Hand-over after the visit to the hospital group

They run three hospitals in one city and send blood and samples between them by taxi. They want a small battery multirotor aircraft to carry these instead. Their own technicians will look after it with hand tools. They and two similar groups would take 50 a year.

What it must do:
- Take-off mass 5 kg at most, cargo included. The flight permit fixes this.
- Carry 0.8 kg of packed cargo in their insulated foam carrier, 228 wide, 310 long and 140 mm high with its lid. The 0.8 kg includes the carrier.
- Sites are up to 4 km apart. Cruise at 60 km/h, hover for 15 minutes on one charge. They would also like 15 km in one flight, to make a round of all sites.
- If one motor fails over the town, it must still come down under control.
- Landing pads take 1.4 m across the blades. Pads slope by up to 10 degrees. It must survive touching down flat at 1 m/s, fully loaded.
- For the car and the store cupboard it must come down to 900 x 800 x 750 mm without tools.
- Carrier and battery are changed by nurses and porters, without tools.
- It flies in light rain, and must be seen from below at dusk.
- The ground pilot needs a live picture, telemetry and a way to stop all motors.

Money: parts and materials should stay under 3,000 euros an aircraft, and there is only about 3,000 euros for tooling in all.

Our shop and suppliers are what any firm in light aircraft parts would have: moulding, casting and forming, machining, sheet and tube work, printing in plastics, composites, cutting of boards and foams, circuit boards, springs, and the catalogue trade.

## Design

The permit rules this job. With 5 kg at take-off and 0.8 kg of cargo, the aircraft may weigh 4.2 kg with its battery, and hover takes 49 N.

**How many rotors, and how large**

Four rotors would be lightest, but when one stops, the other three can't keep the aircraft level. With six I can stop the opposite rotor too; the remaining four then carry 49 / 4 = 12.3 N each, and the aircraft gives up its heading but not its balance. Eight would be kinder still, but an arm with its rotor weighs about 250 g and I don't have another 500 g. So it is six, with neighbours turning against each other.

Each lifts 8.2 N in hover. A 14-inch (356 mm) propeller needs ideally 8.2^1.5 / √(2 × 1.2 × 0.0995) = 48 W; a 10-inch one would need 67 W. On an 850 mm motor circle the tips clear each other by 425 − 356 = 69 mm, and the span is 1,206 mm. The pad would allow 16-inch propellers on a circle of about 990 mm, but with the arms folded, a blade that hangs down would then strike the ground, as shown below.

I estimate 0.17 N m a rotor at 4,500 rpm in hover, and 19 N of lift at 6,800 rpm. Torque there is 0.17 × (6,800 / 4,500)² = 0.39 N m. A bought outrunner with a 40 x 10 stator gives 0.3 N m continuously and 0.55 N m for short bursts, enough for gusts. At 370 rpm/V and 22.2 V it would run free at 8,200 rpm, so it drives the propeller directly, without a reducer. Its two 4 x 9 x 4 bearings carry the rotor.

**Arms that fold down, with a lock that thrust doesn't load**

Plug-in arms would make the aircraft small too, but six loose arms get lost or swapped. I hinge them at the hub. With the pivot low on the bracket, thrust (19 N × 0.282 m = 5.4 N m) presses the arm's root against the bracket's end. The orange lock knob carries nothing in flight. It does work in a hard landing, when about 0.2 kg at the arm's end tries to fold it: at 20 g that is 11 N m, or some 270 N on the knob's collar. Over 7 mm that could bend its M5 aluminium stud to 270 × 7 / 6.4 = 295 MPa, past its yield of about 275 MPa, so a steel stud must be worked out and drawn.

Folded by 70 degrees, a long arm's propeller tip hangs about 58 mm above the ground at its lowest. This sets the hub's height. The 16-inch layout would reach about 90 mm lower and strike the floor.

The arm tubes are 25 mm across with a 0.5 mm wall. At the root's mouth full thrust gives 19 × 243 / 231 mm³ = 20 MPa. Carbon tube and plate would be stiffer, but the cost aim makes me choose phenolic laminate for the tubes and the upper plate. Only the lower plate is carbon laminate, since a hard landing is too much for phenolic there. Two plates, 2 and 1.5 mm thick and 40 mm apart, take the arms' moments as push and pull.

**The box, and the way down to the ground**

The carrier goes under the hub, near the middle, so that flying empty shifts the balance little. Loading from above would mean taking off the hub. It slides out of the back, through the smaller opening.

The carrier with its guides and rails needs about 177 mm of height. I make the box 296 mm high, because it also stands the hub high enough for the folded arms. The price is drag.

A landing at 1 m/s stopped evenly in 2.5 mm is 20 g. The hub, arms and battery then press on the box with about 650 N. Foam board can't take that, so two riveted aluminium hoops lead it from four hexagon hangers to the leg sockets, with metal spacers through the boards. Aluminium angles form the edges, and 3 mm skinned foam boards brace them at 450 g a square metre.

Each leg gets 5 × 196 / 2 = 490 N. At the socket's mouth, 27 mm inboard of the skid, that bends the 20 x 18 tube to about 50 MPa. The skids stand on rubber caps, and their tees hang 2 mm above flat ground, so a hard flat landing goes straight into the legs and spares the skids' ends.

The door is a foam board in a bent aluminium tray, on an upright hinge that stops at 115 degrees. One quarter-turn latch squeezes its seal.

**Battery and wiring**

Hover takes about 577 W, or 26 A at 22.2 V; a quarter of an hour uses 6.5 of the pack's 8 Ah. All six motors at their peak take 6 × 22 = 132 A, under the pack's 160 A and the plug's 150 A. The pack slides in from the tail on to a floating plug. Its sprung grip clicks twice: first parked 6 mm short of contact, then home. The plug is thus the main switch. The socket sits above the pack's middle, so the pack goes in one way only.

A power board feeds six outlets, each through its own 30 A fuse, and makes 5 V and 12 V. Wires run inside the arm tubes, lie there in waves as slack for folding, and pass the hinge in a clamped conduit. Speed controllers sit in the motor pods, with white lamps below. Camera, video sender, telemetry radio and satellite receiver are bought. A safety button and the radio's motor cut take the drive signals away from all six.

**Making fifty a year**

One mould at 10,000 euros would cost 200 euros an aircraft in the first year, and there is no such tooling money. Pods, roots, sockets, bay and latch are therefore printed in nylon powder, which lets me build in hooks, ribs and wire ways. Plates are routed, boards laser-cut, tubes and angles sawn, and nearly all of them drilled in jigs. Brackets are milled from box tube, whose walls are already right. Only the canopy needs a forming tool, so it has draft and a trimmed edge.

**Assembly and service**

The box's sides are joined flat and the hoops riveted on the bench; then the box is closed. Landing gear and door follow, then the hub floor with brackets, bay and power board, then the upper plate with its electronics. Arms arrive complete and take one pivot bolt, a knob and a plug each. Canopy, propellers and battery come last. For a new motor, three screws open the pod and the controller unsnaps.

**Check against the brief**

- Take-off mass: no margin. The budget gives 4.2 + 0.8 = 5.0 kg, but my sum of pieces and wires gives 5.09 kg, of which the carbon plate costs some 15 g more than a phenolic one and the fuses 8 g. I count it as missed until the first one is weighed. At least 170 g must come out: the 90 g, some 30 g that six steel lock studs would add, and another 50 g in hand for adhesive and errors in the sum. Canopy sheet of 1 instead of 1.5 mm and edge angles of 10 instead of 12 mm would save only some 65 g by estimate, so the printed nylon must get lighter too, and the strength and stiffness of all three must then be worked out again.
- Carrier and 0.8 kg: met; it has 1 mm of play at each side and soft pads at its ends.
- 15 minutes of hover: met by calculation, with 19% of charge left; to be flown.
- 60 km/h: to be tested. With an estimated drag area of 0.16 m², drag is 0.5 × 1.2 × 0.16 × 16.7² = 27 N, a lean of about 29 degrees.
- 4 km hop: met by estimate. 15 km: missed; I expect 8 or 9 km. Nearly twice the battery would break the mass limit, and two 4 km hops on one charge would leave little or nothing to spare, so on a round the battery must be changed at every stop. Is that acceptable to the hospitals?
- One motor out: enough lift; control to be tested.
- 1.4 m pad: met, 1,206 mm.
- Stored size: met, about 775 x 675 x 660 mm, with the blades turned across the arms.
- 10 degree slope: met for standing; empty, with its centre of mass at its highest, it tips at about 20 degrees sideways.
- 1 m/s flat landing: not shown. At an even 20 g the aluminium lock studs could already bend, and I expect 145 MPa in the lower plate, above the 100 MPa or so I trust phenolic with, but well under the 250 MPa I trust carbon laminate with. If the force rises as in a spring, the peak is 40 g and 290 MPa. The true stopping travel must be worked out, and softer feet drawn if it is too short. The skids' ends are good for a 3 g touch only, and only when two share it at 74 N each. On a slope they touch first, so I must also work out what sinking speed they stand.
- No tools for carrier, battery and folding: met, but the door opens only with the rear arms spread.
- Upkeep with hand tools: met for motors and arms, which come off by screws, nuts and plugs.
- Light rain and visibility at dusk: to be tested.
- Picture, telemetry and motor stop: all fitted; whether the radios reach over a 4 km hop is to be tested.
- Cost: not costed. Phenolic laminate, printed nylon, sawn stock and bought drives serve it; the carbon plate adds to it. Before release the parts must be priced against 3,000 euros an aircraft, and the canopy's tool and the jigs against about 3,000 euros in all.

Two more risks stay open. The arms' first mode, some 32 Hz by estimate, lies below the rotors' 75 Hz in hover, so they pass through it on starting; idling must keep clear of 32 × 60 = 1,920 rpm, and the shaking be measured on a run-up. And a fuse that blows without need stops a rotor in flight. But a shorted controller has stopped its rotor already and could set the arm's wires alight, so each of the six outlets has a 30 A fuse, above the motor's 22 A; a test must show that it blows before the pack's own protection cuts off all six.

The model that follows is still the heavier aircraft. Its mass and lock studs must be put right, and the landing and the cost worked out, before I can release it for building. Your answer about the 15 km round doesn't hold it up.

design.py (build123d, millimetres) builds the pieces and their assembly, and ends with product, the parts list, where each made piece names the folder of its shop programs. Its other words: bodies: what moves as one, the first standing still; joins: how the copies of a body hold; joints: a tree, each at 0 in the pose drawn; stops: copies that meet at the end of a range; followers: pushed along until they touch; cables: drawn only; order: each copy with the way it comes from, and how far; show: about six seconds of the product at work; limbs: a latch, tab or flap that bends as part of its piece; carries: the load of its use; yearly: how many are made in a year; spec: the ratings, loads, sizes and flows of such a product; drives: what moves each axis; tools: tool points with their payload; balances: it walks, flies, swims or balances. Part 1 of 4:

FILE: design.py
"""Hospital delivery hexacopter: six folding arms, a cargo box under the hub, two skids."""

import functools
import math

from build123d import *


# ---------------------------------------------------------------- fasteners
M3_HOLE, M4_HOLE = 3.4, 4.5  # clearance holes
M3_FIT, PIN_D, PIN_L = 3.1, 3, 6  # close holes for a bolt that locates, and for an ISO 2338 dowel pin
RIVET_D, RIVET_HOLE = 2.4, 2.5  # ISO 15977 blind rivet
SMALL_PILOT, LARGE_PILOT = 1.75, 2.3  # for tapping screws 2.2 and 2.9 in nylon
SMALL_HOLE = 2.4  # clearance for the 2.2 tapping screw
CLINCH = {3: (4.2, 6.3, 1.5), 5: (6.4, 8.7, 2)}  # shank, body, height
SMA_D, SMA_PITCH, SMA_HOLE = 6.35, 0.706, 6.6  # SMA aerial socket, 1/4-36 UNS
LEAD_IN = 0.5
SEAT_PLAY = 0.4  # of a tube in a printed bore

# ---------------------------------------------------------------- cargo box
BOX_W, BOX_D, BOX_H = 276, 346, 296
BOX_Z = 124  # underside above the floor
BOX_TOP = BOX_Z + BOX_H
EDGE_LEG, EDGE_WALL = 12, 1  # aluminium angle
PANEL_T = 3  # rigid foam board between two plastic skins
SKIN = EDGE_WALL + PANEL_T
RIVET_LINE, RIVET_END = 7, 20  # from the box's edge and from its corner
CORNER_SIZE, CORNER_ARM, CORNER_T, CORNER_BEND, CORNER_PLAY = 26, 10.5, 1, 1, 0.3
HOOP_X, HOOP_Y = 129.5, 52  # the screws of two hoops, which lead a landing's load from the hub down to the legs
RAIL_W, RAIL_H, RAIL_WALL, RAIL_RIVET = 12, 12, 1, 7.5  # aluminium channel, head and foot of a hoop
STRUT_LEG, STRUT_L = 8, BOX_H - 2 * (SKIN + RAIL_WALL)  # aluminium angle, a hoop's side
HOOP_SPACER = 6  # fills the panel's thickness round each screw, so that only metal is clamped
HANGER_X, HANGER_AF, HANGER_H, HANGER_THREAD, HANGER_TAP_DRILL, HANGER_HOLE = 88, 8, 30, 9, 3.3, 9.5
FRONT, REAR, BOX_MID = -BOX_D / 2, BOX_D / 2, BOX_Z + BOX_H / 2
FLAT_AERIAL, FLAT_AERIAL_TOP, FLAT_AERIAL_X = (10, 55, 3.5), 383, 5.5  # the control receiver's two aerials, on the front

CARRIER = (228, 310, 120)  # foam carrier for the blood units
CARRIER_WALL, CARRIER_LID, CARRIER_PLAY = 26, 20, 1
GUIDE_L, GUIDE_H, GUIDE_T, GUIDE_LAP, GUIDE_RIVET = 30, 18, 2, 14, 13
GUIDE_ZS = (BOX_Z + SKIN + RAIL_H, BOX_Z + SKIN + RAIL_H + 2 * GUIDE_T + CARRIER[2] + CARRIER_LID + CARRIER_PLAY)  # under the carrier and over its lid
CARRIER_Z = GUIDE_ZS[0] + GUIDE_T
STOP_PAD, STOP_PAD_Z = (40, 17.5, 15), CARRIER_Z + 30  # soft foam; the shut door squeezes the carrier between two

HINGE_X, HINGE_L, HINGE_LEAF, HINGE_T, HINGE_PIN, KNUCKLE_L = 126.5, 270, 11, 1, 1.8, 30
KNUCKLE_R = HINGE_PIN / 2 + HINGE_T
HINGE_RIVET_X, DOOR_RIVET_X = BOX_W / 2 - RIVET_LINE, HINGE_X - 7.5
HINGE_RIVET_YS, DOOR_RIVET_YS = (RIVET_END - BOX_H / 2, -50, 50, BOX_H / 2 - RIVET_END), (-127, -42, 42, 127)
DOOR_OPENS = 115
DOOR_INSET, DOOR_T, DOOR_BEND, DOOR_BAND = 10, 0.8, 0.8, 9  # the door's frame, a tray of aluminium sheet
DOOR_FLANGE, DOOR_LATCH_FLANGE = 10, 14  # so deep that one latch squeezes the seal out to the corners
DOOR_LEFT, DOOR_RIGHT, DOOR_HALF = DOOR_INSET + DOOR_BEND + DOOR_T - BOX_W / 2, HINGE_X - 2.5, BOX_H / 2 - DOOR_INSET - DOOR_BEND - DOOR_T  # its flat
DOOR_BOARD_END, DOOR_FLANGE_END = DOOR_RIVET_X - 3.5, DOOR_RIVET_X + 2  # the flanges run on over the hinge's leaf
DOOR_FACE = HINGE_T + DOOR_T + PANEL_T
JAMB_T, JAMB_LIP, JAMB_HINGE_LIP = 1, 17, 15.5
SEAL_T = 3  # very soft foam, 12 kPa when the door squeezes it to 2; drawn free
LATCH_X, LATCH_BODY, LATCH_SPIGOT, LATCH_TURNS = -106, 26, 12, 90
LATCH_SHAFT, LATCH_SQUARE = 8, 6
LUG_RADII, LUG_ARC, LUG_DEPTH = (9, 11.5), 30, 2  # the handle's lug runs in a groove of the body, whose ends are the stops
LATCH_RING, LATCH_RING_SET = 3, 2.4  # cord of the O-ring that brakes and seals the shaft, free and squeezed
KEEPER_H, KEEPER_LAND, KEEPER_RAMP = 4.5, (15, 21.5), (-8, -24, 2)  # the land's radii; where the ramp starts and ends, and its height there
FINGER_RADII, FINGER_ROOT, FINGER_T, FINGER_BARB = (22, 27.5), 10, 2.8, 0.7  # springs up behind the shut cam
CAM_SEAT, CAM_FACE = DOOR_FACE + 2, DOOR_FACE + EDGE_WALL + JAMB_T + KEEPER_H  # the cam's hub and tongue, from the door's face
CAM_T, CAM_W, CAM_REACH, CAM_HUB, CAM_SOCKET = 5, 12, 26.5, 12, 3.8

# ---------------------------------------------------------------- landing gear
SKID_X, SKID_D, SKID_L = 156, 16, 386
SKID_CAP_D, SKID_CAP_L, SKID_CAP_END = 24, 30, 4
SKID_Z = SKID_CAP_D / 2
TUBE_WALL = 1
LEG_D, LEG_LEAN = 20, 20
LEG_FOOT, LEG_HEAD = 11, 110  # the leg tube's ends, from the skid's axis
LEG_BOLTS = (42, 90)
TEE_L, TEE_H, TEE_WALL, SKID_BOLT_Y, BOLT_BOSS = 64, 56, 2, 22, 0.5
SOCKET_FROM, SOCKET_FLANGE, SOCKET_WASHER = 80, 3, 0.8
CROSS_Z, CROSS_L, CROSS_GRIP = 109, 208, 18

# ---------------------------------------------------------------- hub
LOWER_T, UPPER_T, HUB_GAP = 2, 1.5, 40
LOWER_Z = BOX_TOP - SKIN + HANGER_H
FLOOR_Z = LOWER_Z + LOWER_T
UPPER_Z = FLOOR_Z + HUB_GAP
SHELF_Z = UPPER_Z + UPPER_T
NOSE_Y, PLATE_NOSE_R = -145, 33
PLATE_SIDE = [(84, -82), (100, -46), (100, 46), (84, 82), (38, 150), (38, 180)]
PLATE_R = 4  # corners, for a 3 mm router bit
BATTERY_W, BATTERY_L, BATTERY_H, BATTERY_Y = 90, 146, 36, -35
BATTERY_VOLTS, CHARGED_VOLTS, HOVER_AMPS, PEAK_AMPS = 22.2, 25.2, 26, 22  # the last for each motor
PAD_W, PAD_L, PAD_T, PAD_X = 12, 30, 5, 37  # soft foam under PTFE slip tape, squeezed by 1 with 7 N in all
BAY_WALL, BAY_BLOCK, BAY_PLAY, BAY_TIE = 1.5, 9, 1.2, 2
LEAD_X, LEAD_Z, HOOK_Y = 62, 16, 16  # the rear arms' wires lie in a hook beside the bay
BAY_POSTS = [(s * 50, y) for s in (-1, 1) for y in (-28, 100)]
INLET_POSTS = [(s * 26, BATTERY_Y - BAY_BLOCK / 2) for s in (-1, 1)]  # take the plug's push into both plates
INLET_Z, INLET_SCREW_X, INLET_POLE_X = FLOOR_Z + 28, 18.5, 7  # above the pack's middle, so that it mates one way up only
INLET_PLUG, INLET_DEPTH, INLET_FLOAT = (26, 10), 10, 1.5  # blind-mating blade plug, which floats in its flange
INLET_Y = BATTERY_Y - BAY_BLOCK
GRIP_W, GRIP_L, GRIP_PLATE, GRIP_WALL = 56, 97, 2, 3  # the pack's handle
CATCH_Y, CATCH_W, CATCH_T, CATCH_BARB, CATCH_ROOT, CATCH_PLAY, CATCH_OPENS = 170, 22, 3, 14, 6, 0.3, 4  # its barbs catch in a window of the upper plate
PARKED = 16  # at the first click the pack is held 6 short of its plug, and the aircraft is dead
BOARD_W, BOARD_L, BOARD_T, BOARD_Y, BOARD_HOLES = 76, 66, 1.6, -92, 45  # power board
BOARD_LIFT, SPACER_L, POST_L = 8, 6, 30
BOARD_TOP = FLOOR_Z + BOARD_LIFT + BOARD_T
BOARD_SCREWS = [(s * BOARD_HOLES / 2, BOARD_Y + t * BOARD_HOLES / 2) for s in (-1, 1) for t in (-1, 1)]
OUTLET_X, OUTLET_PITCH, POLE_PITCH, POLE_HOLE = 32, 20, 5, 2  # XT30 (2+2) sockets
FUSE_X, FUSE_PITCH, FUSE_H = 22.5, 8, 10  # a blade fuse for each; the pitch of its clips, and its height in them
OUTLET_H, PLUG_H = 9, 7
FEED_Y, FEED_HOLE, BOARD_HOLE = 22, 4.5, 3.2  # battery pads and screw holes of the power board
SIGNAL_SOCKETS = [(-10, -9), (10, -9), (0, -28)]  # JST GH: motor signals, 5 V, 12 V
SUPPLY_PINS, VIDEO_PINS = ["+5V", "+5V", "VSENSE", None, "GND", "GND"], ["+12V", "+12V", "GND", "GND"]  # from pin 1, along x
SIGNAL_WAYS = (7, len(SUPPLY_PINS), len(VIDEO_PINS))  # no plug fits another's socket
SIGNAL_SOCKET_H, SIGNAL_PITCH = 7, 1.25
SIGNAL_Z = BOARD_TOP + SIGNAL_SOCKET_H
DAMPERS = [(s * 24, t * 16) for s in (-1, 1) for t in (-1, 1)]
DAMPER_H, DAMPER_NECK = 5, 5
TRAY_W, TRAY_L, TRAY_T = 60, 44, 1.5
TRAY_TOP = SHELF_Z + DAMPER_H + TRAY_T
PILOT_W, PILOT_H, PILOT_HOLES, PORT_L = 36, 9, 30.5, 2  # flight controller, with the usual 30.5 mm hole pattern
# x, side and cores of its JST GH plugs
PORTS = {"motors": (-10, -1, 7), "receiver": (-1, -1, 3), "supply": (6, -1, 3), "gauge": (12.5, -1, 3), "button": (-12, 1, 4), "satellite": (3, 1, 6), "radio": (12, 1, 4)}
GNSS_Y, GNSS_D, GNSS_H, STAND_H, STAND_SCREW_X = 88, 42, 9, 20, 11
GNSS_PEGS, GNSS_PEG_D = [(0, -13), (0, 9)], 3  # the compass fits only with its arrow to the nose
CAMERA_Y, CAMERA_W, CAMERA_DROP, CAMERA_SCREW_X = -150, 19, 13, 24
CAMERA_LEAD_Y, GROMMET_HOLE = -131, 12
COAX_X, COAX_Y, COAX_Z, COAX_BEND = 2.6, FRONT - 3, BOX_TOP + 1.5, 5  # the flat aerials' leads on the roof and round its edge
STUB_Y, STUB_H = -160, 84  # the short aerial
WHIP_X, WHIP_Y, WHIP_H = 23, 168, 165
MODULE_H = 5.5  # radio and safety button

# ---------------------------------------------------------------- canopy
CANOPY_T, CANOPY_SKIRT, CANOPY_R, CANOPY_DRAFT = 1.2, 48, 5, 3  # drawn from 1.5 sheet
RAIN_WASHER, RAIN_WASHER_SET = 1, 0.8  # rubber under the heads on the canopy, free and squeezed
CANOPY_THINS = 0.75  # the skirt is drawn thinner than the deck
DECK_Z = SHELF_Z + SPACER_L + CANOPY_T
CROWN_Z = SHELF_Z + POST_L + CANOPY_T
SENDER_STUD = DECK_Z + RAIN_WASHER_SET + 4.5 - UPPER_Z
CANOPY_NOSE_R = 37
CANOPY_SIDE = [(95, -82), (107, -50), (107, 50), (95, 82), (44, 172)]
# y, half width, height of the spine over the deck
SPINE = [(-156, 7, -2), (-120, 16, 3), (-80, 28, 9), (-20, 45, 18), (41, 58, 27), (92, 61, 34), (128, 47, 28), (146, 32, 14), (156, 20, -2)]
FRONT_NOTCH = [(58, -176), (30, -155), (85, -80), (120, -101)]  # trimmed away round the arms
SIDE_NOTCH = [(130, -45), (101, -45), (101, 45), (130, 45)]
TAIL_NOTCH = [(120, 100), (86, 81), (67, 112), (36, 160)]
NOTCH_R = 5.5
CROWN_SCREW_Y, DIMPLE_D = 41, 11
DECK_SCREWS = [(-74, 72), (74, 72)]
CANOPY_HOLES = {4: [*DECK_SCREWS, (0, CROWN_SCREW_Y)], 7: [(0, STUB_Y)]}

# ---------------------------------------------------------------- arms
# bearing from +x, radius of the lock knob, bearing of the blades, sense (1: anticlockwise from above)
ARMS = {"right": (0, 122, 12, -1), "rear right": (60, 162, -25, 1), "rear left": (120, 162, 99, -1),
        "left": (180, 122, -2, 1), "front left": (240, 162, 122, -1), "front right": (300, 162, -3, 1)}
MOTOR_RADIUS = 429  # at the tube's axis; the rotors lean in to the 850 circle
DIHEDRAL, FOLDS = 4, 70
BRACKET_W, BRACKET_WALL, BRACKET_BACK, BRACKET_FACE = 30, 1.5, -25, 18  # box tube 40 x 30 x 1.5
BRACKET_FEET = [(x, s * 7) for x in (-18, 6) for s in (-1, 1)]
BRACKET_HEADS = BRACKET_FEET[:2]
WINDOW_XS, WINDOW_W, WINDOW_H = (-13, 5), 14, 31
BRACKET_NOTCH, BRACKET_FILLET = 14, 3.5
PIVOT_X, PIVOT_Z, PIVOT_HOLE, EAR_R = 24.5, 6.5, 4.1, 6.5
SHOULDER = EAR_R + 0.3  # of the root, over the pivot
HEEL_X = PIVOT_X - 3  # end of the lower plate's tab, on which the folded root lands
ARM_D, ARM_Z = 25, 28.5  # the tube, and its axis over the bracket's foot
ARM_WALL = 0.5
ROOT_W, ROOT_FLOOR, ROOT_L, ROOT_BOLT, SLEEVE_D = 32, 6, 46, 16, 30
NUT_POCKET = 2
LUG_W = BRACKET_W - 2 * BRACKET_WALL - 0.6
DRAG_D, DRAG_T = 9, 0.8  # nylon washers beside the lug: 500 N give 1 N m of drag, and the arm's weight asks 0.65
DISC_D, DISC_T, DISC_FREE, DISC_SET = 10, 0.6, 0.85, 0.65  # the disc spring that presses them, drawn free
CONDUIT_D, CONDUIT_Z, CONDUIT_SAG = 7.5, 20, 5.8  # sleeves the wires through the fold; its height in the bracket, and under the tube's axis
CONDUIT_PINCH = 0.25
TONGUE_T, TONGUE_W, TONGUE_TIP, KNOB_SEAT = 8, 22, -9, 6  # the knob's collar sinks into the tongue
WIRE_WAY = 20
KNOB_D, KNOB_H, KNOB_COLLAR, KNOB_COLLAR_H, KNOB_STUD = 26, 15, 11, 2.5, 20.5
KNOB_FREES, KNOB_STOPS = 11, 11.5  # turns until the arm folds, and until the clip meets the nut
KNOB_NECK, KNOB_RIM, KNOB_FLAT, KNOB_DOME, KNOB_FLUTES = 6.5, (7, 10.5), 8, 14, 12
KNOB_THREAD, KNOB_PITCH, KNOB_RUN_OUT = 5, 0.8, 2
KNOB_CORE, KNOB_CORE_H, KNOB_PRESS = 7, 8, 0.05  # the stud's knurled head
CLIP_GROOVE, CLIP_T, CLIP_PLAY, CLIP_LAND = 3.2, 0.6, 0.05, 4  # DIN 6799 E-clip
CLIP_Z = -KNOB_SEAT - BRACKET_WALL - CLINCH[KNOB_THREAD][2] - KNOB_STOPS * KNOB_PITCH - CLIP_T

# ---------------------------------------------------------------- motor pod: x outward from the motor's axis, z up from the tube's
POD_TOP, POD_BOTTOM, POD_WALL = 15, -17, 1.2
CHINE = (0, [(44, 0), (34, 17), (15, 28), (-5, 30), (-28, 27), (-46, 22), (-57, 17)])
POD_UPPER = [CHINE, (8, [(40, 0), (30, 16), (13, 26.5), (-5, 28.5), (-28, 25), (-46, 19), (-57, 14)]),
             (POD_TOP, [(33, 0), (25, 13), (10, 22), (-5, 24), (-28, 19), (-46, 12), (-57, 7)])]
POD_LOWER = [CHINE, (-9, [(39, 0), (29, 15), (13, 25), (-5, 27), (-28, 24), (-46, 18), (-57, 13)]),
             (POD_BOTTOM, [(32, 0), (24, 12), (10, 20), (-5, 21), (-28, 17), (-46, 10), (-57, 5)])]
COLLAR_D, COLLAR_FROM, COLLAR_TO = 30, -74, -56
TUBE_END, PIN_X = -31, -65
POD_SCREWS, POD_BOSS_D, POD_SCREW_SEAT = [(-40, -16.5), (-40, 16.5), (32, 0)], 7.5, 3
WELL_D, WELL_FLOOR, MOTOR_Z = 48.6, 2.5, 4
BUSH_D, BUSH_BORE, BUSH_FLANGE, BUSH_FLANGE_T, BUSH_CHAMFER = 5, 3.2, 7, 1.5, 0.3  # the motor screws clamp these, and not the nylon
PHASE_X, PHASE_PITCH = 17, 3
ESC_FROM, ESC_TO, ESC_W, ESC_TOP, ESC_H = -24, 17, 22, -2, 6
ESC_HOOK_W, ESC_HOOK_T, ESC_BARB = 8, 1.2, 0.5
PHASE_PLUG, PHASE_PLUG_AT = (9, 11, 5), (-11, -18, ESC_TOP - ESC_H / 2)  # MR30 plug, beside the speed controller
LENS_A, LENS_B, LENS_H, LENS_WALL, LENS_SCREW_X = 27, 17, 11, 1.2, 17
LAMP_L, LAMP_W, LAMP_T, LAMP_WINDOW, LENS_BOSS_D = 50, 28, 1, 25, 5.2
LAMP_Z = POD_BOTTOM + POD_WALL
LAMP_PAD_Y = 10.5

# ---------------------------------------------------------------- rotor
BELL_D, MOTOR_H, STATOR_D, MOTOR_PCD, SHAFT_D, SHAFT_STUD = 46.4, 25, 40, 25, 4, 5  # outrunner 4010
MOTOR_BEARINGS = (1.2, 14.5)  # two 684 ZZ, 4 x 9 x 4
ADAPTER_D, ADAPTER_H, ADAPTER_SCREW_X, ADAPTER_SEAT = 20, 8, 6, 3.5
ADAPTER_CHAMFER, ADAPTER_HOLE, ADAPTER_COUNTERBORE = 0.3, 3.2, 5.7
ADAPTER_BORE, ADAPTER_DRILL = (SHAFT_D, SHAFT_STUD + 0.5), (3.8, SHAFT_STUD + 1)  # diameter and depth
STUD_D, STUD_PITCH, STUD_L, STUD_THREAD = 6, 1, 13, 9  # left-handed on the clockwise rotors, so that drag tightens every spinner
HUB_D, HUB_H = 18, 6
# radius, chord, thickness, pitch angle
BLADE = [(5, 11, 3.4, 6), (22, 16, 3.8, 17), (45, 27, 3.2, 21), (70, 31, 2.8, 17), (100, 28, 2.3, 12.5), (130, 23, 1.8, 10), (158, 16, 1.4, 8), (178, 7, 1, 7)]
TOP_RPM, THRUST = 6800, 19  # and the newtons that one rotor lifts there
AEROFOIL = [(0.5, 0), (0.43, 0.6), (0.2, 1), (-0.15, 0.75), (-0.5, 0)]  # shares of chord and thickness, from the leading edge
SPINNER_AF, SPINNER_HEX, SPINNER_H, SPINNER_THREAD, SPINNER_DRILL = 12, 4, 16, 10.5, 12
SPINNER_FOOT, SPINNER_TIP, SPINNER_OGIVE = 11.8, 1.6, 18

ON = (Align.CENTER, Align.CENTER, Align.MIN)
UNDER = (Align.CENTER, Align.CENTER, Align.MAX)
ALONG_X, ALONG_Y = (0, 90, 0), (-90, 0, 0)
SIDES = (-1, 1)
QUARTERS = [(s, t) for s in SIDES for t in SIDES]
HANGERS = [(s * HANGER_X, t * HOOP_Y) for s, t in QUARTERS]
TUBE_AXIS = Pos(BRACKET_FACE, 0, ARM_Z) * Rot(0, -DIHEDRAL, 0)  # in the bracket's frame
LEG_AXIS = Pos(SKID_X, 0, SKID_Z) * Rot(0, -LEG_LEAN, 0)


def both_sides(points):
    return [*points, *[(-x, y) for x, y in reversed(points)]]


def motor_reach(knob_radius):
    return MOTOR_RADIUS - knob_radius - BRACKET_FACE


# ================================================================ hub
def nosed_outline(side, nose_r):
    """A symmetric outline whose flanks run tangent into a round nose."""
    x, y = side[0][0], side[0][1] - NOSE_Y
    turn = math.atan2(y, x) - math.acos(nose_r / math.hypot(x, y))
    touch = (nose_r * math.cos(turn), NOSE_Y + nose_r * math.sin(turn))
    with BuildSketch() as outline:
        with BuildLine():
            Polyline(both_sides([touch, *side]))
            ThreePointArc((-touch[0], touch[1]), (0, NOSE_Y - nose_r), touch)
        make_face()
    return outline.sketch


def bracket_holes(spots):
    return [Rot(0, 0, bearing) * Pos(radius + x, y) for bearing, radius, *_ in ARMS.values() for x, y in spots]


def plate_outline(tab_end):
    """The hub's outline, with a tab for each arm bracket."""
    tab_l = 70
    with BuildSketch() as outline:
        add(nosed_outline(PLATE_SIDE, PLATE_NOSE_R))
        with Locations(*bracket_holes([(tab_end - tab_l / 2, 0)])):
            Rectangle(tab_l, BRACKET_W + 2)
        fillet([v for v in outline.vertices() if v.Y > NOSE_Y - 15 or abs(v.X) > PLATE_NOSE_R], PLATE_R)
        with GridLocations(148, 54, 2, 2):
            RectangleRounded(32, 38, 10, mode=Mode.SUBTRACT)  # a spoke runs to each side arm
        with Locations(*bracket_holes(BRACKET_HEADS), *[Pos(p) for p in BAY_POSTS + INLET_POSTS]):
            Circle(M3_HOLE / 2, mode=Mode.SUBTRACT)
    return outline.sketch


def make_lower_plate():
    with BuildPart() as plate:
        with BuildSketch():
            add(plate_outline(HEEL_X))
            with Locations((0, 3), (0, 73)):
                RectangleRounded(56, 60, 10, mode=Mode.SUBTRACT)  # lightening windows
            with Locations((0, BOARD_Y)):
                RectangleRounded(32, 56, 10, mode=Mode.SUBTRACT)
            with Locations((-41, -78), (41, -78)):
                RectangleRounded(22, 64, 10, mode=Mode.SUBTRACT)
            with Locations((0, -46)):
                RectangleRounded(36, 20, 8, mode=Mode.SUBTRACT)
            with Locations((0, 141)):
                RectangleRounded(54, 56, 10, mode=Mode.SUBTRACT)
            with Locations((0, CAMERA_LEAD_Y)):
                Circle(GROMMET_HOLE / 2, mode=Mode.SUBTRACT)
        extrude(amount=LOWER_T)
        with Locations(*bracket_holes(BRACKET_FEET[2:]), *[Pos(p) for p in BOARD_SCREWS], *[Pos(s * CAMERA_SCREW_X, CAMERA_Y) for s in SIDES]):
            Hole(M3_HOLE / 2)
        with Locations(*HANGERS):
            Hole(M4_HOLE / 2)
    return plate.part


def make_upper_plate():
    with BuildPart() as plate:
        with BuildSketch():
            add(plate_outline(BRACKET_HEADS[0][0] + 7))
            with Locations((0, BOARD_Y + 6)):
                RectangleRounded(BOARD_W + 4, BOARD_L + 10, 10, mode=Mode.SUBTRACT)  # fingers reach the plugs here
            RectangleRounded(32, 56, 10, mode=Mode.SUBTRACT)
            with Locations((0, CATCH_Y - 32)):
                RectangleRounded(24, 64, 4, mode=Mode.SUBTRACT)  # the pack's catch springs into this one
            with Locations((0, 61)):
                RectangleRounded(52, 24, 10, mode=Mode.SUBTRACT)
            with Locations((-61, -76), (61, -76)):
                RectangleRounded(18, 40, 8, mode=Mode.SUBTRACT)
        extrude(amount=UPPER_T)
        with Locations(*DECK_SCREWS, (0, CROWN_SCREW_Y), *[(s * STAND_SCREW_X, GNSS_Y) for s in SIDES]):
            Hole(M3_HOLE / 2)
        with Locations(*DAMPERS):
            Hole(DAMPER_NECK / 2)
        with Locations(*HANGERS):
            Hole(2.5)  # a driver reaches the hub screws
        with Locations((0, STUB_Y)):
            Hole(SMA_HOLE / 2)
    return plate.part


def make_controller_tray():
    with BuildPart() as tray:
        with BuildSketch():
            RectangleRounded(TRAY_W, TRAY_L, 6)
            RectangleRounded(22, 22, 5, mode=Mode.SUBTRACT)
        extrude(amount=TRAY_T)
        with Locations(*DAMPERS):
            Hole(DAMPER_NECK / 2)
        with GridLocations(PILOT_HOLES, PILOT_HOLES, 2, 2):
            Hole(M3_FIT / 2)
    return tray.part


@functools.cache
def canopy_body(inset, depth):
    """The canopy's outside (inset 0) or its forming tool (inset one wall), reaching depth under the deck at z = 0."""
    sunk = 5
    with BuildPart() as body:
        with BuildSketch(Plane.XY.offset(-inset)) as plan:
            add(nosed_outline(CANOPY_SIDE, CANOPY_NOSE_R))
            fillet([v for v in plan.vertices() if v.Y > NOSE_Y], 12)
            if inset:
                offset(amount=-inset * CANOPY_THINS)
        extrude(amount=inset - depth, taper=0)
        draft(body.faces().filter_by(Axis.Z, reverse=True), Plane.XY.offset(-inset), CANOPY_DRAFT)
        fillet(body.edges().group_by(Axis.Z)[-1], CANOPY_R - inset)
        for y, half, high in SPINE:
            half, crown = half - inset / 2, high - inset
            eave = crown - 0.22 * (high + sunk)
            with BuildSketch(Plane.XZ.offset(-y + (inset / 3 if y > 130 else 0))):
                with BuildLine():
                    Polyline((-half / 2, eave), (-half - 3, -sunk - inset), (half + 3, -sunk - inset), (half / 2, eave))
                    ThreePointArc((-half / 2, eave), (0, crown), (half / 2, eave))
                make_face()
        loft()
        with Locations((0, CROWN_SCREW_Y, POST_L - SPACER_L - inset)):
            Cone(DIMPLE_D / 2 + inset / 2, DIMPLE_D / 2 + inset / 2 + 8, 8, align=ON, mode=Mode.SUBTRACT)  # seat of the crown screw
    return body.part


def canopy_notches():
    with BuildSketch() as notches:
        for side in SIDES:
            for points in (FRONT_NOTCH, SIDE_NOTCH):
                Polygon([(side * x, y) for x, y in points[::-side]], align=None)
        Polygon(both_sides([(120, 200), *TAIL_NOTCH])[::-1], align=None)
        fillet(notches.vertices(), NOTCH_R)
    return notches.sketch


def make_canopy():
    with BuildPart() as canopy:
        add(canopy_body(0, CANOPY_SKIRT))
        add(canopy_body(CANOPY_T, CANOPY_SKIRT + 4), mode=Mode.SUBTRACT)
        extrude(canopy_notches(), amount=60, both=True, mode=Mode.SUBTRACT)
        for d, spots in CANOPY_HOLES.items():
            with Locations(*spots):
                Hole(d / 2)
    return canopy.part


def make_battery_bay():
    """Guides the pack from the tail onto its plug, and spaces the plates."""
    half, rear = BATTERY_W / 2 + BAY_PLAY, BATTERY_Y + BATTERY_L - 3
    with BuildPart() as bay:
        with BuildSketch():
            Polygon(both_sides([(half + BAY_WALL, BATTERY_Y - BAY_WALL), (half + BAY_WALL, rear - 4), (half + 2 * BAY_WALL, rear), (half + BAY_WALL, rear), (half, rear - 4), (half, BATTERY_Y)]), align=None)
            with Locations(*BAY_POSTS):
                Circle(3.6)
            with Locations((0, BATTERY_Y - BAY_BLOCK / 2)):
                SlotCenterToCenter(2 * INLET_POSTS[1][0], BAY_BLOCK)
        extrude(amount=HUB_GAP)
        with Locations((0, BAY_POSTS[1][1], HUB_GAP)):
            Box(2 * BAY_POSTS[-1][0], 7, BAY_TIE, align=UNDER)  # ties the walls together over the pack
        with BuildSketch(Plane.YZ):
            with Locations((BAY_POSTS[0][1] + 64, HUB_GAP / 2)), GridLocations(40, 0, 3, 1):
                RectangleRounded(35, 28, 8)
        extrude(amount=BATTERY_W, both=True, mode=Mode.SUBTRACT)
        with BuildSketch(Plane.XZ.offset(-HOOK_Y)):
            lip, bed = LEAD_X + 5, LEAD_Z - 1.5
            Polygon((half, bed - 5), (lip + 2, bed - 2), (lip + 2, bed + 8), (lip - 3, bed + 8), (lip, bed + 5), (lip, bed), (half, bed), align=None)
            mirror(about=Plane.YZ)
        extrude(amount=2, both=True)
        with BuildSketch(Plane.XZ.offset(-BATTERY_Y)):
            with Locations((0, INLET_Z - FLOOR_Z)):
                RectangleRounded(*[size + 2 * INLET_FLOAT for size in INLET_PLUG], 2)
            with Locations((0, 10.5)):
                RectangleRounded(44, 17, 4)
            with Locations((-38, HUB_GAP / 2), (38, HUB_GAP / 2)):
                RectangleRounded(11, 30, 5)
        extrude(amount=BAY_BLOCK, mode=Mode.SUBTRACT)
        with Locations(*[Location((s * INLET_SCREW_X, INLET_Y, INLET_Z - FLOOR_Z), ALONG_Y) for s in SIDES]):
            Cylinder(SMALL_PILOT / 2, BAY_BLOCK - 1.2, align=ON, mode=Mode.SUBTRACT)  # blind, so that no screw can reach the pack
        with Locations(*BAY_POSTS, *INLET_POSTS):
            Hole(LARGE_PILOT / 2)
    return bay.part


def make_battery_grip():
    """Bonded to the rear face of the pack's case, y = 0. Fingers hook round the bar while the thumb presses the catch."""
    low, bar, high, top = 3, 8, BATTERY_H - 10, HUB_GAP - CATCH_PLAY
    barb, rise, end = CATCH_Y - CATCH_PLAY - BATTERY_Y - BATTERY_L, UPPER_T + CATCH_PLAY, GRIP_L - 9
    with BuildPart() as grip:
        with BuildSketch(Plane.YZ):
            Polygon((0, low), (GRIP_L - 3, low), (GRIP_L - 3, low + bar), (25, low + bar), (GRIP_PLATE, high), (0, high), align=None)
        extrude(amount=GRIP_W / 2, both=True)
        with BuildSketch():
            with Locations((0, GRIP_PLATE + GRIP_L)):
                RectangleRounded(GRIP_W - 2 * GRIP_WALL, 2 * GRIP_L, 3)
        extrude(amount=HUB_GAP, mode=Mode.SUBTRACT)
        with BuildSketch(Plane.YZ):
            with Locations((GRIP_L - 3, low + bar / 2)):
                RectangleRounded(6, bar, 2.5)
        extrude(amount=GRIP_W / 2, both=True)
        with BuildSketch(Plane.YZ):
            Polygon((0, low), (GRIP_PLATE, low), (CATCH_ROOT, high), (CATCH_ROOT, top - CATCH_T), (end, top - CATCH_T), (end, top), (0, top), align=None)
        extrude(amount=CATCH_W / 2, both=True)
        with BuildSketch(Plane.YZ):
            for face in (barb, barb - PARKED):
                Polygon((face - 5, top), (face, top), (face, top + rise), (face - 1, top + rise), align=None)
        extrude(amount=CATCH_BARB / 2, both=True)
        with BuildSketch(Plane.XY.offset(top)):
            with Locations((0, end - 8)):
                RectangleRounded(CATCH_W - 4, 14, 5)  # thumb pad
        extrude(amount=1)
    return grip.part


def make_battery_pad():
    with BuildPart() as pad:
        with BuildSketch():
            RectangleRounded(PAD_W, PAD_L, 3)
        extrude(amount=PAD_T)
    return pad.part


def make_receiver_stand():
    """Lifts the compass away from the battery."""
    with BuildPart() as stand:
        with Locations((0, 0, STAND_H)):
            Cylinder(17, 2, align=UNDER)
            with Locations(*GNSS_PEGS):
                Cone(GNSS_PEG_D / 2, GNSS_PEG_D / 2 - 0.3, 2, align=ON)
        with GridLocations(2 * STAND_SCREW_X, 0, 2, 1):
            Cylinder(4, STAND_H, align=ON)
        Box(2 * STAND_SCREW_X, 1.5, STAND_H, align=ON)
        Box(1.5, 18, STAND_H, align=ON)
        with GridLocations(2 * STAND_SCREW_X, 0, 2, 1):
            Cylinder(2, 6, align=ON, mode=Mode.SUBTRACT)  # M3 heat-set inserts
    return stand.part


def make_camera_mount():
    """A fork under the nose."""
    with BuildPart() as mount:
        with BuildSketch():
            SlotOverall(2 * CAMERA_SCREW_X + 8, 12)
        extrude(amount=-2.5)
        with BuildSketch(Plane.YZ):
            with Locations((0, -CAMERA_DROP / 2)):
                Rectangle(12, CAMERA_DROP)
            with Locations((0, -CAMERA_DROP)):
                Circle(6)
                Circle(1.1, mode=Mode.SUBTRACT)
        extrude(amount=CAMERA_W / 2 + 2, both=True)
        with Locations((0, 0, -2.5)):
            Box(CAMERA_W, 20, 30, align=UNDER, mode=Mode.SUBTRACT)
        with GridLocations(2 * CAMERA_SCREW_X, 0, 2, 1):
            Cylinder(3.5, 8, align=UNDER)
            Hole(LARGE_PILOT / 2)
    return mount.part


def make_power_board():
    with BuildPart() as board:
        with BuildSketch():
            RectangleRounded(BOARD_W, BOARD_L, 3)
        extrude(amount=BOARD_T)
        with GridLocations(BOARD_HOLES, BOARD_HOLES, 2, 2):
            Hole(BOARD_HOLE / 2)
        with Locations(*[(s * INLET_POLE_X, FEED_Y) for s in SIDES]):
            Hole(FEED_HOLE / 2)
        with Locations(*[(x, y - BOARD_Y - pole * POLE_PITCH) for x, y in OUTLETS for pole in (0, 1)]):
            Hole(POLE_HOLE / 2)
        with Locations(*[(x + s * FUSE_PITCH / 2, y - BOARD_Y) for x, y in FUSES for s in SIDES]):
            Hole(POLE_HOLE / 2)
    return board.part


def make_box_hanger():
    with BuildPart() as hanger:
        with BuildSketch():
            RegularPolygon(HANGER_AF / 2, 6, major_radius=False)
        extrude(amount=HANGER_H)
        Hole(HANGER_TAP_DRILL / 2)
        Cylinder(2, HANGER_THREAD, align=ON, mode=Mode.SUBTRACT)  # M4
        with Locations((0, 0, HANGER_H)):
            Hole(2, HANGER_THREAD)
    return hanger.part


# ================================================================ arm hinge: x outward from the knob's axis, z up from the lower plate
def bracket_profile():
    ear_top, ear_side = (PIVOT_X, PIVOT_Z + EAR_R), (PIVOT_X + EAR_R, PIVOT_Z)
    with BuildSketch() as profile:
        with BuildLine():
            Polyline(ear_side, (ear_side[0], 0), (BRACKET_BACK, 0), (BRACKET_BACK, HUB_GAP), (BRACKET_FACE, HUB_GAP), (BRACKET_FACE, ear_top[1]), ear_top)
            RadiusArc(ear_top, ear_side, EAR_R)
        make_face()
        fillet(profile.vertices().sort_by_distance((BRACKET_FACE, ear_top[1]))[0], BRACKET_FILLET)
    return profile.sketch


def make_arm_bracket():
    with BuildPart() as bracket:
        with BuildSketch(Plane.XZ):
            add(bracket_profile())
            with Locations(*[(x, HUB_GAP / 2) for x in WINDOW_XS]):
                SlotOverall(WINDOW_H, WINDOW_W, rotation=90, mode=Mode.SUBTRACT)
            with Locations((PIVOT_X, PIVOT_Z)):
                Circle(PIVOT_HOLE / 2, mode=Mode.SUBTRACT)
        extrude(amount=BRACKET_W / 2, both=True)
        with Locations((0, 0, HUB_GAP / 2)):
            Box(100, BRACKET_W - 2 * BRACKET_WALL, HUB_GAP - 2 * BRACKET_WALL, mode=Mode.SUBTRACT)
        with BuildSketch():
            with Locations((BRACKET_NOTCH + 20, 0)):
                RectangleRounded(40, BRACKET_W - 2 * BRACKET_WALL, BRACKET_FILLET)  # room for the root's lug
            with Locations(*BRACKET_FEET):
                Circle(CLINCH[3][0] / 2)
        extrude(amount=BRACKET_WALL, mode=Mode.SUBTRACT)
        with BuildSketch(Plane.XY.offset(HUB_GAP)):
            Circle(CLINCH[KNOB_THREAD][0] / 2)
            with Locations(*BRACKET_HEADS):
                Circle(CLINCH[3][0] / 2)
        extrude(amount=-BRACKET_WALL, mode=Mode.SUBTRACT)
    return bracket.part


def make_arm_root():
    shoulder, top, nose = PIVOT_Z + SHOULDER, HUB_GAP + TONGUE_T, PIVOT_X - EAR_R + 0.5
    along = Plane(TUBE_AXIS * Rot(ALONG_X))
    with BuildPart() as root:
        with BuildSketch(Plane.XZ):
            Polygon((BRACKET_FACE, top), (BRACKET_FACE, shoulder + 5), (BRACKET_FACE + 5, shoulder), (80, shoulder), (80, top + 5), align=None)
        extrude(amount=ROOT_W / 2, both=True)
        with BuildSketch(Plane(TUBE_AXIS)):
            Polygon((-5, 0), (ROOT_L, 0), (ROOT_L, SLEEVE_D / 2 - 1), (ROOT_L - 1, SLEEVE_D / 2), (26, SLEEVE_D / 2), (9, 22.5), (-5, 22.5), align=None)
        revolve(axis=Axis.X.located(TUBE_AXIS), mode=Mode.INTERSECT)
        with BuildSketch(Plane.XZ):
            with Locations((PIVOT_X, PIVOT_Z)):
                Circle(EAR_R - 0.5)
            Polygon((nose, PIVOT_Z), (41, 12), (41, 24), (nose, 24), align=None)
            with Locations(Location((PIVOT_X, PIVOT_Z), FOLDS)):
                Polygon((HEEL_X - PIVOT_X, 0), (HEEL_X - PIVOT_X, -PIVOT_Z - LOWER_T), (11, -13.5), (11, 0), align=None)  # the heel, which bears with the lug's whole width
        extrude(amount=LUG_W / 2, both=True)
        with BuildSketch():
            Polygon((nose, LUG_W / 2 - 1), (nose + 1.2, LUG_W / 2), (nose, LUG_W / 2), align=None)  # leads the lug in between the ears
            mirror(about=Plane.XZ)
        extrude(amount=shoulder, mode=Mode.SUBTRACT)
        with BuildSketch(Plane.XZ):
            Polygon((TONGUE_TIP, HUB_GAP), (BRACKET_FACE + 6, HUB_GAP), (BRACKET_FACE + 6, top), (TONGUE_TIP + 2.5, top), (TONGUE_TIP, top - 2.5), align=None)
        extrude(amount=TONGUE_W / 2, both=True)
        with BuildSketch(Plane.XY.offset(HUB_GAP)):
            with Locations((TONGUE_TIP / 2, 0)):
                SlotCenterToCenter(-TONGUE_TIP, KNOB_THREAD + 0.6)  # the fork leaves the knob's stud as the arm drops
        extrude(amount=TONGUE_T, mode=Mode.SUBTRACT)
        with Locations((0, 0, HUB_GAP + KNOB_SEAT)):
            Cylinder(KNOB_COLLAR / 2 + 0.3, TONGUE_T, align=ON, mode=Mode.SUBTRACT)  # the collar bars the way out
        with Locations(along):
            Cylinder(WIRE_WAY / 2, 20, mode=Mode.SUBTRACT)
            with Locations((0, 0, ROOT_FLOOR)):
                Cylinder((ARM_D + SEAT_PLAY) / 2, ROOT_L, align=ON, mode=Mode.SUBTRACT)
            with Locations((0, 0, ROOT_L - 1)):
                Cone(ARM_D / 2 - 0.4, ARM_D / 2 + 1.6, 2, align=ON, mode=Mode.SUBTRACT)
        with BuildSketch(Plane(TUBE_AXIS)):
            with Locations((-1, 0)):
                Rectangle(3.5, WIRE_WAY / 2 + 1.3, align=Align.MIN)
            with Locations((2.5, WIRE_WAY / 2 + 2.5)):
                Circle(2.5, mode=Mode.SUBTRACT)  # the wires slide over a round lip
        revolve(axis=Axis.X.located(TUBE_AXIS), mode=Mode.SUBTRACT)
        with Locations(Location((PIVOT_X, 0, PIVOT_Z), ALONG_Y)):
            Cylinder(PIVOT_HOLE / 2 + 0.1, 2 * ROOT_W, mode=Mode.SUBTRACT)
        with Locations(*[Location((PIVOT_X, s * (BRACKET_W / 2 - BRACKET_WALL), PIVOT_Z), (-s * 90, 0, 0)) for s in SIDES]):
            Cylinder(DRAG_D / 2 + 0.05, DRAG_T, align=UNDER, mode=Mode.SUBTRACT)  # the friction washers stick in these
        with Locations(TUBE_AXIS * Location((ROOT_BOLT, 0, 0), ALONG_Y)):
            Cylinder(M3_FIT / 2, 2 * ROOT_W, mode=Mode.SUBTRACT)
        with BuildSketch(Plane(TUBE_AXIS * Location((ROOT_BOLT, ROOT_W / 2, 0), ALONG_Y))):
            RegularPolygon(2.9, 6, major_radius=False)  # holds the nut
        extrude(amount=-NUT_POCKET, mode=Mode.SUBTRACT)
    return root.part


def make_lock_knob():
    rim, neck, core = KNOB_D / 2, KNOB_COLLAR / 2, (KNOB_CORE - KNOB_PRESS) / 2
    foot, roof = KNOB_COLLAR_H, KNOB_COLLAR_H + KNOB_CORE_H + LEAD_IN
    with BuildPart() as knob:
        with BuildSketch(Plane.XZ):
            with BuildLine():
                Polyline((0, KNOB_H), (0, roof), (core, roof), (core, foot + LEAD_IN), (core + LEAD_IN, foot), (neck, foot), (neck, KNOB_RIM[1] + 2), (rim - 2, KNOB_RIM[1] - 0.5),
                         (rim - 2, KNOB_NECK), (rim - LEAD_IN, KNOB_NECK), (rim, KNOB_RIM[0]), (rim, KNOB_RIM[1]))
                RadiusArc((rim, KNOB_RIM[1]), (KNOB_FLAT / 2, KNOB_H), -KNOB_DOME)
                Line((KNOB_FLAT / 2, KNOB_H), (0, KNOB_H))
            make_face()
        revolve(axis=Axis.Z)
        with PolarLocations(rim + 1.3, KNOB_FLUTES):
            Cylinder(2, KNOB_H, align=ON, mode=Mode.SUBTRACT)
    return knob.part


def make_lock_stud():
    """z = 0 bears on the root's tongue."""
    stud, collar, core, top = KNOB_THREAD / 2, KNOB_COLLAR / 2, KNOB_CORE / 2, KNOB_COLLAR_H + KNOB_CORE_H
    groove, land, over = CLIP_GROOVE / 2, CLIP_LAND / 2, CLIP_Z + CLIP_T + CLIP_PLAY
    with BuildPart() as part:
        with BuildSketch(Plane.XZ):
            Polygon((0, -KNOB_STUD), (land - 0.3, -KNOB_STUD), (land, 0.3 - KNOB_STUD), (land, CLIP_Z), (groove, CLIP_Z), (groove, over), (land, over), (stud, over + LEAD_IN), (stud, 0),
                    (collar, 0), (collar, KNOB_COLLAR_H), (core, KNOB_COLLAR_H), (core, top - LEAD_IN), (core - LEAD_IN, top), (0, top), align=None)
        revolve(axis=Axis.Z)
    return part.part


def make_conduit_clamp():
    """Plugs the bracket's inner end, x = 0, and pinches the conduit on its wires at a corrugation, so that no pull reaches the plug."""
    inside, top = BRACKET_W - 2 * BRACKET_WALL - 0.2, CONDUIT_Z + 6
    with BuildPart() as clamp:
        with Locations((-1.2, 0, BRACKET_WALL)):
            Box(1.2, BRACKET_W, top - BRACKET_WALL, align=(Align.MIN, Align.CENTER, Align.MIN))
        with BuildSketch(Plane.XY.offset(BRACKET_WALL)):
            Polygon((0, inside / 2 - 1.5), (3, inside / 2 - 1.5), (3, inside / 2 - LEAD_IN), (3 - LEAD_IN, inside / 2), (0, inside / 2), align=None)
            mirror(about=Plane.XZ)
        extrude(amount=top - BRACKET_WALL)
        with BuildSketch(Plane.YZ):
            with Locations((0, CONDUIT_Z)):
                Circle(CONDUIT_D / 2 - CONDUIT_PINCH)
            Polygon(both_sides([(CONDUIT_D / 2 - 1, CONDUIT_Z), (CONDUIT_D / 2 - 1, CONDUIT_Z + 3.5), (CONDUIT_D / 2 + 0.5, top)]), align=None)  # it snaps in from above
            with Locations((0, 8.5)):
                RectangleRounded(20, 9, 3)
        extrude(amount=-2, mode=Mode.SUBTRACT)
    return clamp.part


def tube(d, wall, length, holes):
    """holes: (x, turn from +y about the tube, diameter, through both walls)."""
    with BuildPart() as part:
        with BuildSketch(Plane.YZ):
            Circle(d / 2)
            Circle(d / 2 - wall, mode=Mode.SUBTRACT)
        extrude(amount=length)
        for x, turn, hole, through in holes:
            with Locations(Location((x, 0, 0), (turn - 90, 0, 0))):
                Cylinder(hole / 2, 2 * d, align=Align.CENTER if through else ON, mode=Mode.SUBTRACT)
    return part.part


def arm_tube_sizes(arm):
    length = motor_reach(ARMS[arm][1]) - ROOT_FLOOR + TUBE_END
    return ARM_D, ARM_WALL, length, [(ROOT_BOLT - ROOT_FLOOR, 0, M3_FIT, True), (length - TUBE_END + PIN_X, -90, PIN_D, False)]


LEG_TUBE = (LEG_D, TUBE_WALL, LEG_HEAD - LEG_FOOT, [(z - LEG_FOOT, 0, M3_HOLE, True) for z in LEG_BOLTS])
SKID_TUBE = (SKID_D, TUBE_WALL, SKID_L, [(SKID_L / 2 + s * SKID_BOLT_Y, 0, M3_HOLE, True) for s in SIDES])
CROSS_TUBE = (SKID_D, TUBE_WALL, CROSS_L, [])


def make_long_arm_tube():
    return tube(*arm_tube_sizes("left"))


def make_short_arm_tube():
    return tube(*arm_tube_sizes("front left"))


# ================================================================ motor pod
def pod_body(rows, wall=0):
    """Half a pod, lofted from the chine through its plans; with wall, the room inside."""
    wires = []
    for k, (z, points) in enumerate(rows):
        level = z - math.copysign(wall, z) * (k == len(rows) - 1)
        plan = [(x - 1.4 * wall * x / 44 if x > 0 else max(x, -57 + 2 * wall), max(y - 1.1 * wall, 0)) for x, y in points]
        flanks = [Edge.make_spline([Vector(x, side * y, level) for x, y in plan]) for side in SIDES]
        wires.append(Wire([*flanks, Edge.make_line(flanks[0] @ 1, flanks[1] @ 1)]))
    return Solid.make_loft(wires)


def pod_half(rows):
    """The shell with its three screw bosses and the saddle for the tube."""
    side = math.copysign(1, rows[-1][0])
    with BuildPart() as room:
        add(pod_body(rows, POD_WALL))
        with Locations(*POD_SCREWS):
            Cylinder(POD_BOSS_D / 2, 50, mode=Mode.SUBTRACT)
        with Locations((POD_SCREWS[0][0], 0)):
            Box(3, 70, 50, mode=Mode.SUBTRACT)
        with Locations((POD_SCREWS[2][0] + 10, 0)):
            Box(20, 3, 50, mode=Mode.SUBTRACT)
    with BuildPart() as half:
        add(pod_body(rows))
        add(room.part, mode=Mode.SUBTRACT)
        with BuildSketch(Plane.YZ.offset(COLLAR_TO)):
            Circle(ARM_D / 2 + 1.8)
            with Locations((0, -side * 20)):
                Rectangle(40, 40, mode=Mode.SUBTRACT)
        extrude(amount=TUBE_END + POD_WALL - COLLAR_TO)
    return half.part


def tube_seat():
    bore = (ARM_D + SEAT_PLAY) / 2
    with BuildPart() as seat:
        with BuildSketch():
            Polygon((TUBE_END + 3, 0), (TUBE_END + 3, WIRE_WAY / 2), (TUBE_END, WIRE_WAY / 2), (TUBE_END, bore), (COLLAR_FROM + LEAD_IN, bore), (COLLAR_FROM - 1, bore + LEAD_IN + 1), (COLLAR_FROM - 1, 0), align=None)
        revolve(axis=Axis.X)
    return seat.part

def make_pod_top():
    floor, side, under = MOTOR_Z - WELL_FLOOR, ESC_W / 2 + 0.1, ESC_TOP - ESC_H
    with BuildPart() as pod:
        add(pod_half(POD_UPPER))
        with BuildSketch():
            Polygon((COLLAR_FROM, 0), (COLLAR_TO - 0.2, 0), (COLLAR_TO - 0.2, COLLAR_D / 2), (COLLAR_FROM + 1, COLLAR_D / 2), (COLLAR_FROM, COLLAR_D / 2 - 1), align=None)
        revolve(axis=Axis.X)
        add(tube_seat(), mode=Mode.SUBTRACT)
        with Locations((0, 0, floor)):
            Cylinder(WELL_D / 2 + POD_WALL, POD_TOP - floor, align=ON)
            with GridLocations(24, 0, 2, 1):
                Box(2, 8, floor - ESC_TOP, align=UNDER)  # the speed controller lies on these ribs
            with Locations((ESC_FROM - 0.7, 0), (ESC_TO + 0.7, 9), (ESC_TO + 0.7, -9)):
                Box(1.2, 3, floor - ESC_TOP + 1.2, align=UNDER)  # and between these stops
        with BuildSketch(Plane.YZ):
            Polygon((side, floor), (side, under), (side - 0.1 - ESC_BARB, under), (side + 0.2, under - 1.5), (side + ESC_HOOK_T, under - 1.5), (side + ESC_HOOK_T, floor), align=None)
            mirror(about=Plane.YZ)
        extrude(amount=ESC_HOOK_W / 2, both=True)  # two hooks hold it, and let it go when the motor is changed
        with Locations((PIN_X, 0, 0)):
            Cylinder(PIN_D / 2, COLLAR_D, align=UNDER, mode=Mode.SUBTRACT)  # a pin clocks the pod on the tube
        with Locations((0, 0, MOTOR_Z)):
            Cylinder(WELL_D / 2, POD_TOP, align=ON, mode=Mode.SUBTRACT)
        with BuildSketch(Plane.XY.offset(MOTOR_Z)):
            Circle(5)
            with PolarLocations(MOTOR_PCD / 2, 4, 45):
                Circle(BUSH_D / 2 + 0.1)
            with PolarLocations(PHASE_X + 1, 4):
                SlotOverall(14, 6, rotation=90)  # phase wires, air and rain pass here
        extrude(amount=-WELL_FLOOR, mode=Mode.SUBTRACT)
        with Locations(*POD_SCREWS):
            Cylinder(1.45, POD_TOP, align=ON, mode=Mode.SUBTRACT)
            with Locations((0, 0, POD_SCREW_SEAT)):
                Cylinder(2.5, POD_TOP, align=ON, mode=Mode.SUBTRACT)
    return pod.part


def make_pod_bottom():
    with BuildPart() as pod:
        add(pod_half(POD_LOWER))
        split(bisect_by=Plane.YZ.offset(COLLAR_TO))
        add(tube_seat(), mode=Mode.SUBTRACT)
        with Locations(*POD_SCREWS):
            Cylinder(1.75, 6, align=UNDER, mode=Mode.SUBTRACT)  # M2.5 heat-set inserts
        with BuildSketch(Plane.XY.offset(POD_BOTTOM)):
            Circle(LAMP_WINDOW / 2)
            SlotCenterToCenter(2 * LENS_SCREW_X, LENS_BOSS_D + SEAT_PLAY)  # locates the lens by its bosses
            with Locations((-34, -8), (-34, 8)):
                SlotOverall(7, 3)  # drains and air outlets
        extrude(amount=POD_WALL + 0.5, mode=Mode.SUBTRACT)
    return pod.part


def make_motor_bush():
    with BuildPart() as bush:
        Cylinder(BUSH_D / 2, WELL_FLOOR, align=ON)
        chamfer(bush.edges().group_by(Axis.Z)[-1], BUSH_CHAMFER)
        Cylinder(BUSH_FLANGE / 2, BUSH_FLANGE_T, align=UNDER)
        Hole(BUSH_BORE / 2)
    return bush.part


def lens_body(wall):
    with BuildPart() as body:
        for depth, scale_by in ((0, 1), (0.5, 0.82), (1, 0.4)):
            with BuildSketch(Plane.XY.offset(-depth * (LENS_H - wall))):
                Ellipse(LENS_A * scale_by - 1.3 * wall, LENS_B * scale_by - 1.3 * wall)
        loft()
    return body.part


def make_lamp_lens():
    with BuildPart() as lens:
        add(lens_body(0))
        add(lens_body(LENS_WALL), mode=Mode.SUBTRACT)
        with Locations((-LENS_SCREW_X, 0, POD_WALL), (LENS_SCREW_X, 0, POD_WALL)):
            Cylinder(LENS_BOSS_D / 2, POD_WALL + 6.7, align=UNDER)
            Hole(SMALL_PILOT / 2, 6.5)
        Hole(1.25)  # drain
    return lens.part


def make_lamp_board():
    with BuildPart() as board:
        with BuildSketch():
            SlotOverall(LAMP_L, LAMP_W)
        extrude(amount=LAMP_T)
        with GridLocations(2 * LENS_SCREW_X, 0, 2, 1):
            Hole(SMALL_HOLE / 2)
    return board.part


# ================================================================ rotor
def make_propeller_adapter():
    with BuildPart() as adapter:
        Cylinder(ADAPTER_D / 2, ADAPTER_H, align=ON)
        chamfer(adapter.edges().filter_by(GeomType.CIRCLE), ADAPTER_CHAMFER)
        Cylinder(STUD_D / 2, ADAPTER_H + STUD_L, align=ON)  # M6, for propellers with a 6 mm bore
        chamfer(adapter.edges().group_by(Axis.Z)[-1], LEAD_IN)
        for d, depth in (ADAPTER_DRILL, ADAPTER_BORE):
            Cylinder(d / 2, depth, align=ON, mode=Mode.SUBTRACT)  # centres on the motor's shaft
        with Locations((-ADAPTER_SCREW_X, 0, ADAPTER_H), (ADAPTER_SCREW_X, 0, ADAPTER_H)):
            Cylinder(ADAPTER_COUNTERBORE / 2, ADAPTER_H - ADAPTER_SEAT, align=UNDER, mode=Mode.SUBTRACT)
            Hole(ADAPTER_HOLE / 2, ADAPTER_H)
    return adapter.part


def make_spinner():
    foot, tip = SPINNER_FOOT / 2, SPINNER_TIP / 2
    with BuildPart() as spinner:
        with BuildSketch():
            RegularPolygon(SPINNER_AF / 2, 6, major_radius=False)
        extrude(amount=SPINNER_HEX)
        with BuildSketch(Plane.XZ):
            with BuildLine():
                Polyline((tip, SPINNER_H), (0, SPINNER_H), (0, SPINNER_HEX), (foot, SPINNER_HEX))
                RadiusArc((foot, SPINNER_HEX), (tip, SPINNER_H), -SPINNER_OGIVE)
            make_face()
        revolve(axis=Axis.Z)
        Cylinder(STUD_D / 2, SPINNER_THREAD, align=ON, mode=Mode.SUBTRACT)  # M6
        Cylinder((STUD_D - STUD_PITCH) / 2, SPINNER_DRILL, align=ON, mode=Mode.SUBTRACT)
    return spinner.part


def make_left_hand_adapter():
    return make_propeller_adapter()  # M6 LH


def make_left_hand_spinner():
    return make_spinner()  # M6 LH


def propeller(sense):
    sections = []
    for r, chord, thick, pitch in BLADE:
        place = Location((r, 0, HUB_H / 2), (sense * pitch, 0, 0))
        skins = [Edge.make_spline([Vector(0, sense * chord * along, thick * rise * high) for along, high in AEROFOIL]) for rise in (0.75, -0.25)]
        sections.append(place * Wire(skins))
    with BuildPart() as prop:
        Cylinder(HUB_D / 2, HUB_H, align=ON)
        with PolarLocations(0, 2):
            add(Solid.make_loft(sections))
        Hole(STUD_D / 2 + 0.05)
    return prop.part


def make_anticlockwise_propeller():
    return propeller(1)


def make_clockwise_propeller():
    return propeller(-1)


def make_motor_base():
    with BuildPart() as base:
        with BuildSketch():
            Circle(STATOR_D / 2)
            with PolarLocations(STATOR_D / 2, 4):
                Circle(6.8, mode=Mode.SUBTRACT)
        extrude(amount=4)
        Cylinder(6.5, MOTOR_BEARINGS[1] + 4, align=ON)  # bearing tube
        Hole(3.75)
        Cylinder(4.5, MOTOR_BEARINGS[0] + 4, align=ON, mode=Mode.SUBTRACT)
        with Locations((0, 0, MOTOR_BEARINGS[1])):
            Cylinder(4.5, 4, align=ON, mode=Mode.SUBTRACT)
        with PolarLocations(MOTOR_PCD / 2, 4, 45):
            Hole(1.5)
    return base.part


def make_motor_stator():
    with BuildPart() as stator:
        with BuildSketch(Plane.XY.offset(7.5)):
            Circle(STATOR_D / 2)
            Circle(6.5, mode=Mode.SUBTRACT)
            with PolarLocations(16, 12, 15):
                Rectangle(10, 1.2, mode=Mode.SUBTRACT)
        extrude(amount=10)
        with Locations((0, 0, 12.5)), PolarLocations(15, 12):
            Box(7.5, 4.6, 15)  # twelve coils
    return stator.part


def make_motor_bearing():
    with BuildPart() as bearing:
        Cylinder(4.5, 4, align=ON)
        Hole(SHAFT_D / 2 + 0.03)
    return bearing.part


def make_motor_magnet_ring():
    with BuildPart() as ring:
        with BuildSketch(Plane.XY.offset(4.5)):
            Circle(BELL_D / 2)
            Circle(BELL_D / 2 - 1.2, mode=Mode.SUBTRACT)
        extrude(amount=15)
        with Locations((0, 0, 12.5)), PolarLocations(STATOR_D / 2 + 1.3, 14):
            Box(2, 7, 11)
    return ring.part


def make_motor_bell():
    rim, stub = BELL_D / 2, SHAFT_D / 2 - 0.015
    with BuildPart() as bell:
        with BuildSketch(Plane.XZ):
            Polygon((0, 0.2), (SHAFT_D / 2, 0.2), (SHAFT_D / 2, 0.45), (1.6, 0.45), (1.6, 1.15), (SHAFT_D / 2, 1.15), (SHAFT_D / 2, 18.7), (9, 18.7), (9, 22.5), (rim - 1.6, 22), (rim - 1.6, 19.5), (rim, 19.5),
                    (rim, 22.5), (rim - 1.2, 23.7), (10, MOTOR_H), (stub, MOTOR_H), (stub, MOTOR_H + SHAFT_STUD - 0.4), (1.6, MOTOR_H + SHAFT_STUD), (0, MOTOR_H + SHAFT_STUD), align=None)
        revolve(axis=Axis.Z)
        with BuildSketch(Plane.XY.offset(20)):
            with PolarLocations(0, 6):
                Polygon((10.5, -4), (19, -8.8), (20.8, 0), (19, 8.8), (10.5, 4), align=None)  # air windows between six spokes
        extrude(amount=6, mode=Mode.SUBTRACT)
        with Locations((-ADAPTER_SCREW_X, 0, MOTOR_H), (ADAPTER_SCREW_X, 0, MOTOR_H)):
            Hole(1.5, 5.5)
    return bell.part


def make_motor_circlip():
    with BuildPart() as clip:
        with BuildSketch(Plane.XY.offset(0.5)):
            Circle(3.5)
            SlotCenterPoint((3, 0), (0, 0), 2.8, mode=Mode.SUBTRACT)
            Circle(1.6, mode=Mode.SUBTRACT)
        extrude(amount=0.6)
    return clip.part


# ================================================================ cargo box
def box_edge_holes(length, flat=(), upright=()):
    """(x, from the corner, diameter) in the leg that lies along y, and in the one along z."""
    ends = [(s * (length / 2 - RIVET_END), RIVET_LINE, RIVET_HOLE) for s in SIDES]
    return length, [*ends, *flat], [*ends, *upright]


UPRIGHT_EDGE = box_edge_holes(BOX_H)
HINGE_EDGE = box_edge_holes(BOX_H, flat=[(y, RIVET_LINE, RIVET_HOLE) for y in HINGE_RIVET_YS[1:-1]])
CROSS_EDGE = box_edge_holes(BOX_W)
LONG_EDGE = box_edge_holes(BOX_D, flat=[(s * HOOP_Y, BOX_W / 2 - HOOP_X, M3_HOLE) for s in SIDES])


def angle_section(leg):
    return [(0, 0), (leg, 0), (leg, EDGE_WALL), (EDGE_WALL, EDGE_WALL), (EDGE_WALL, leg), (0, leg)]
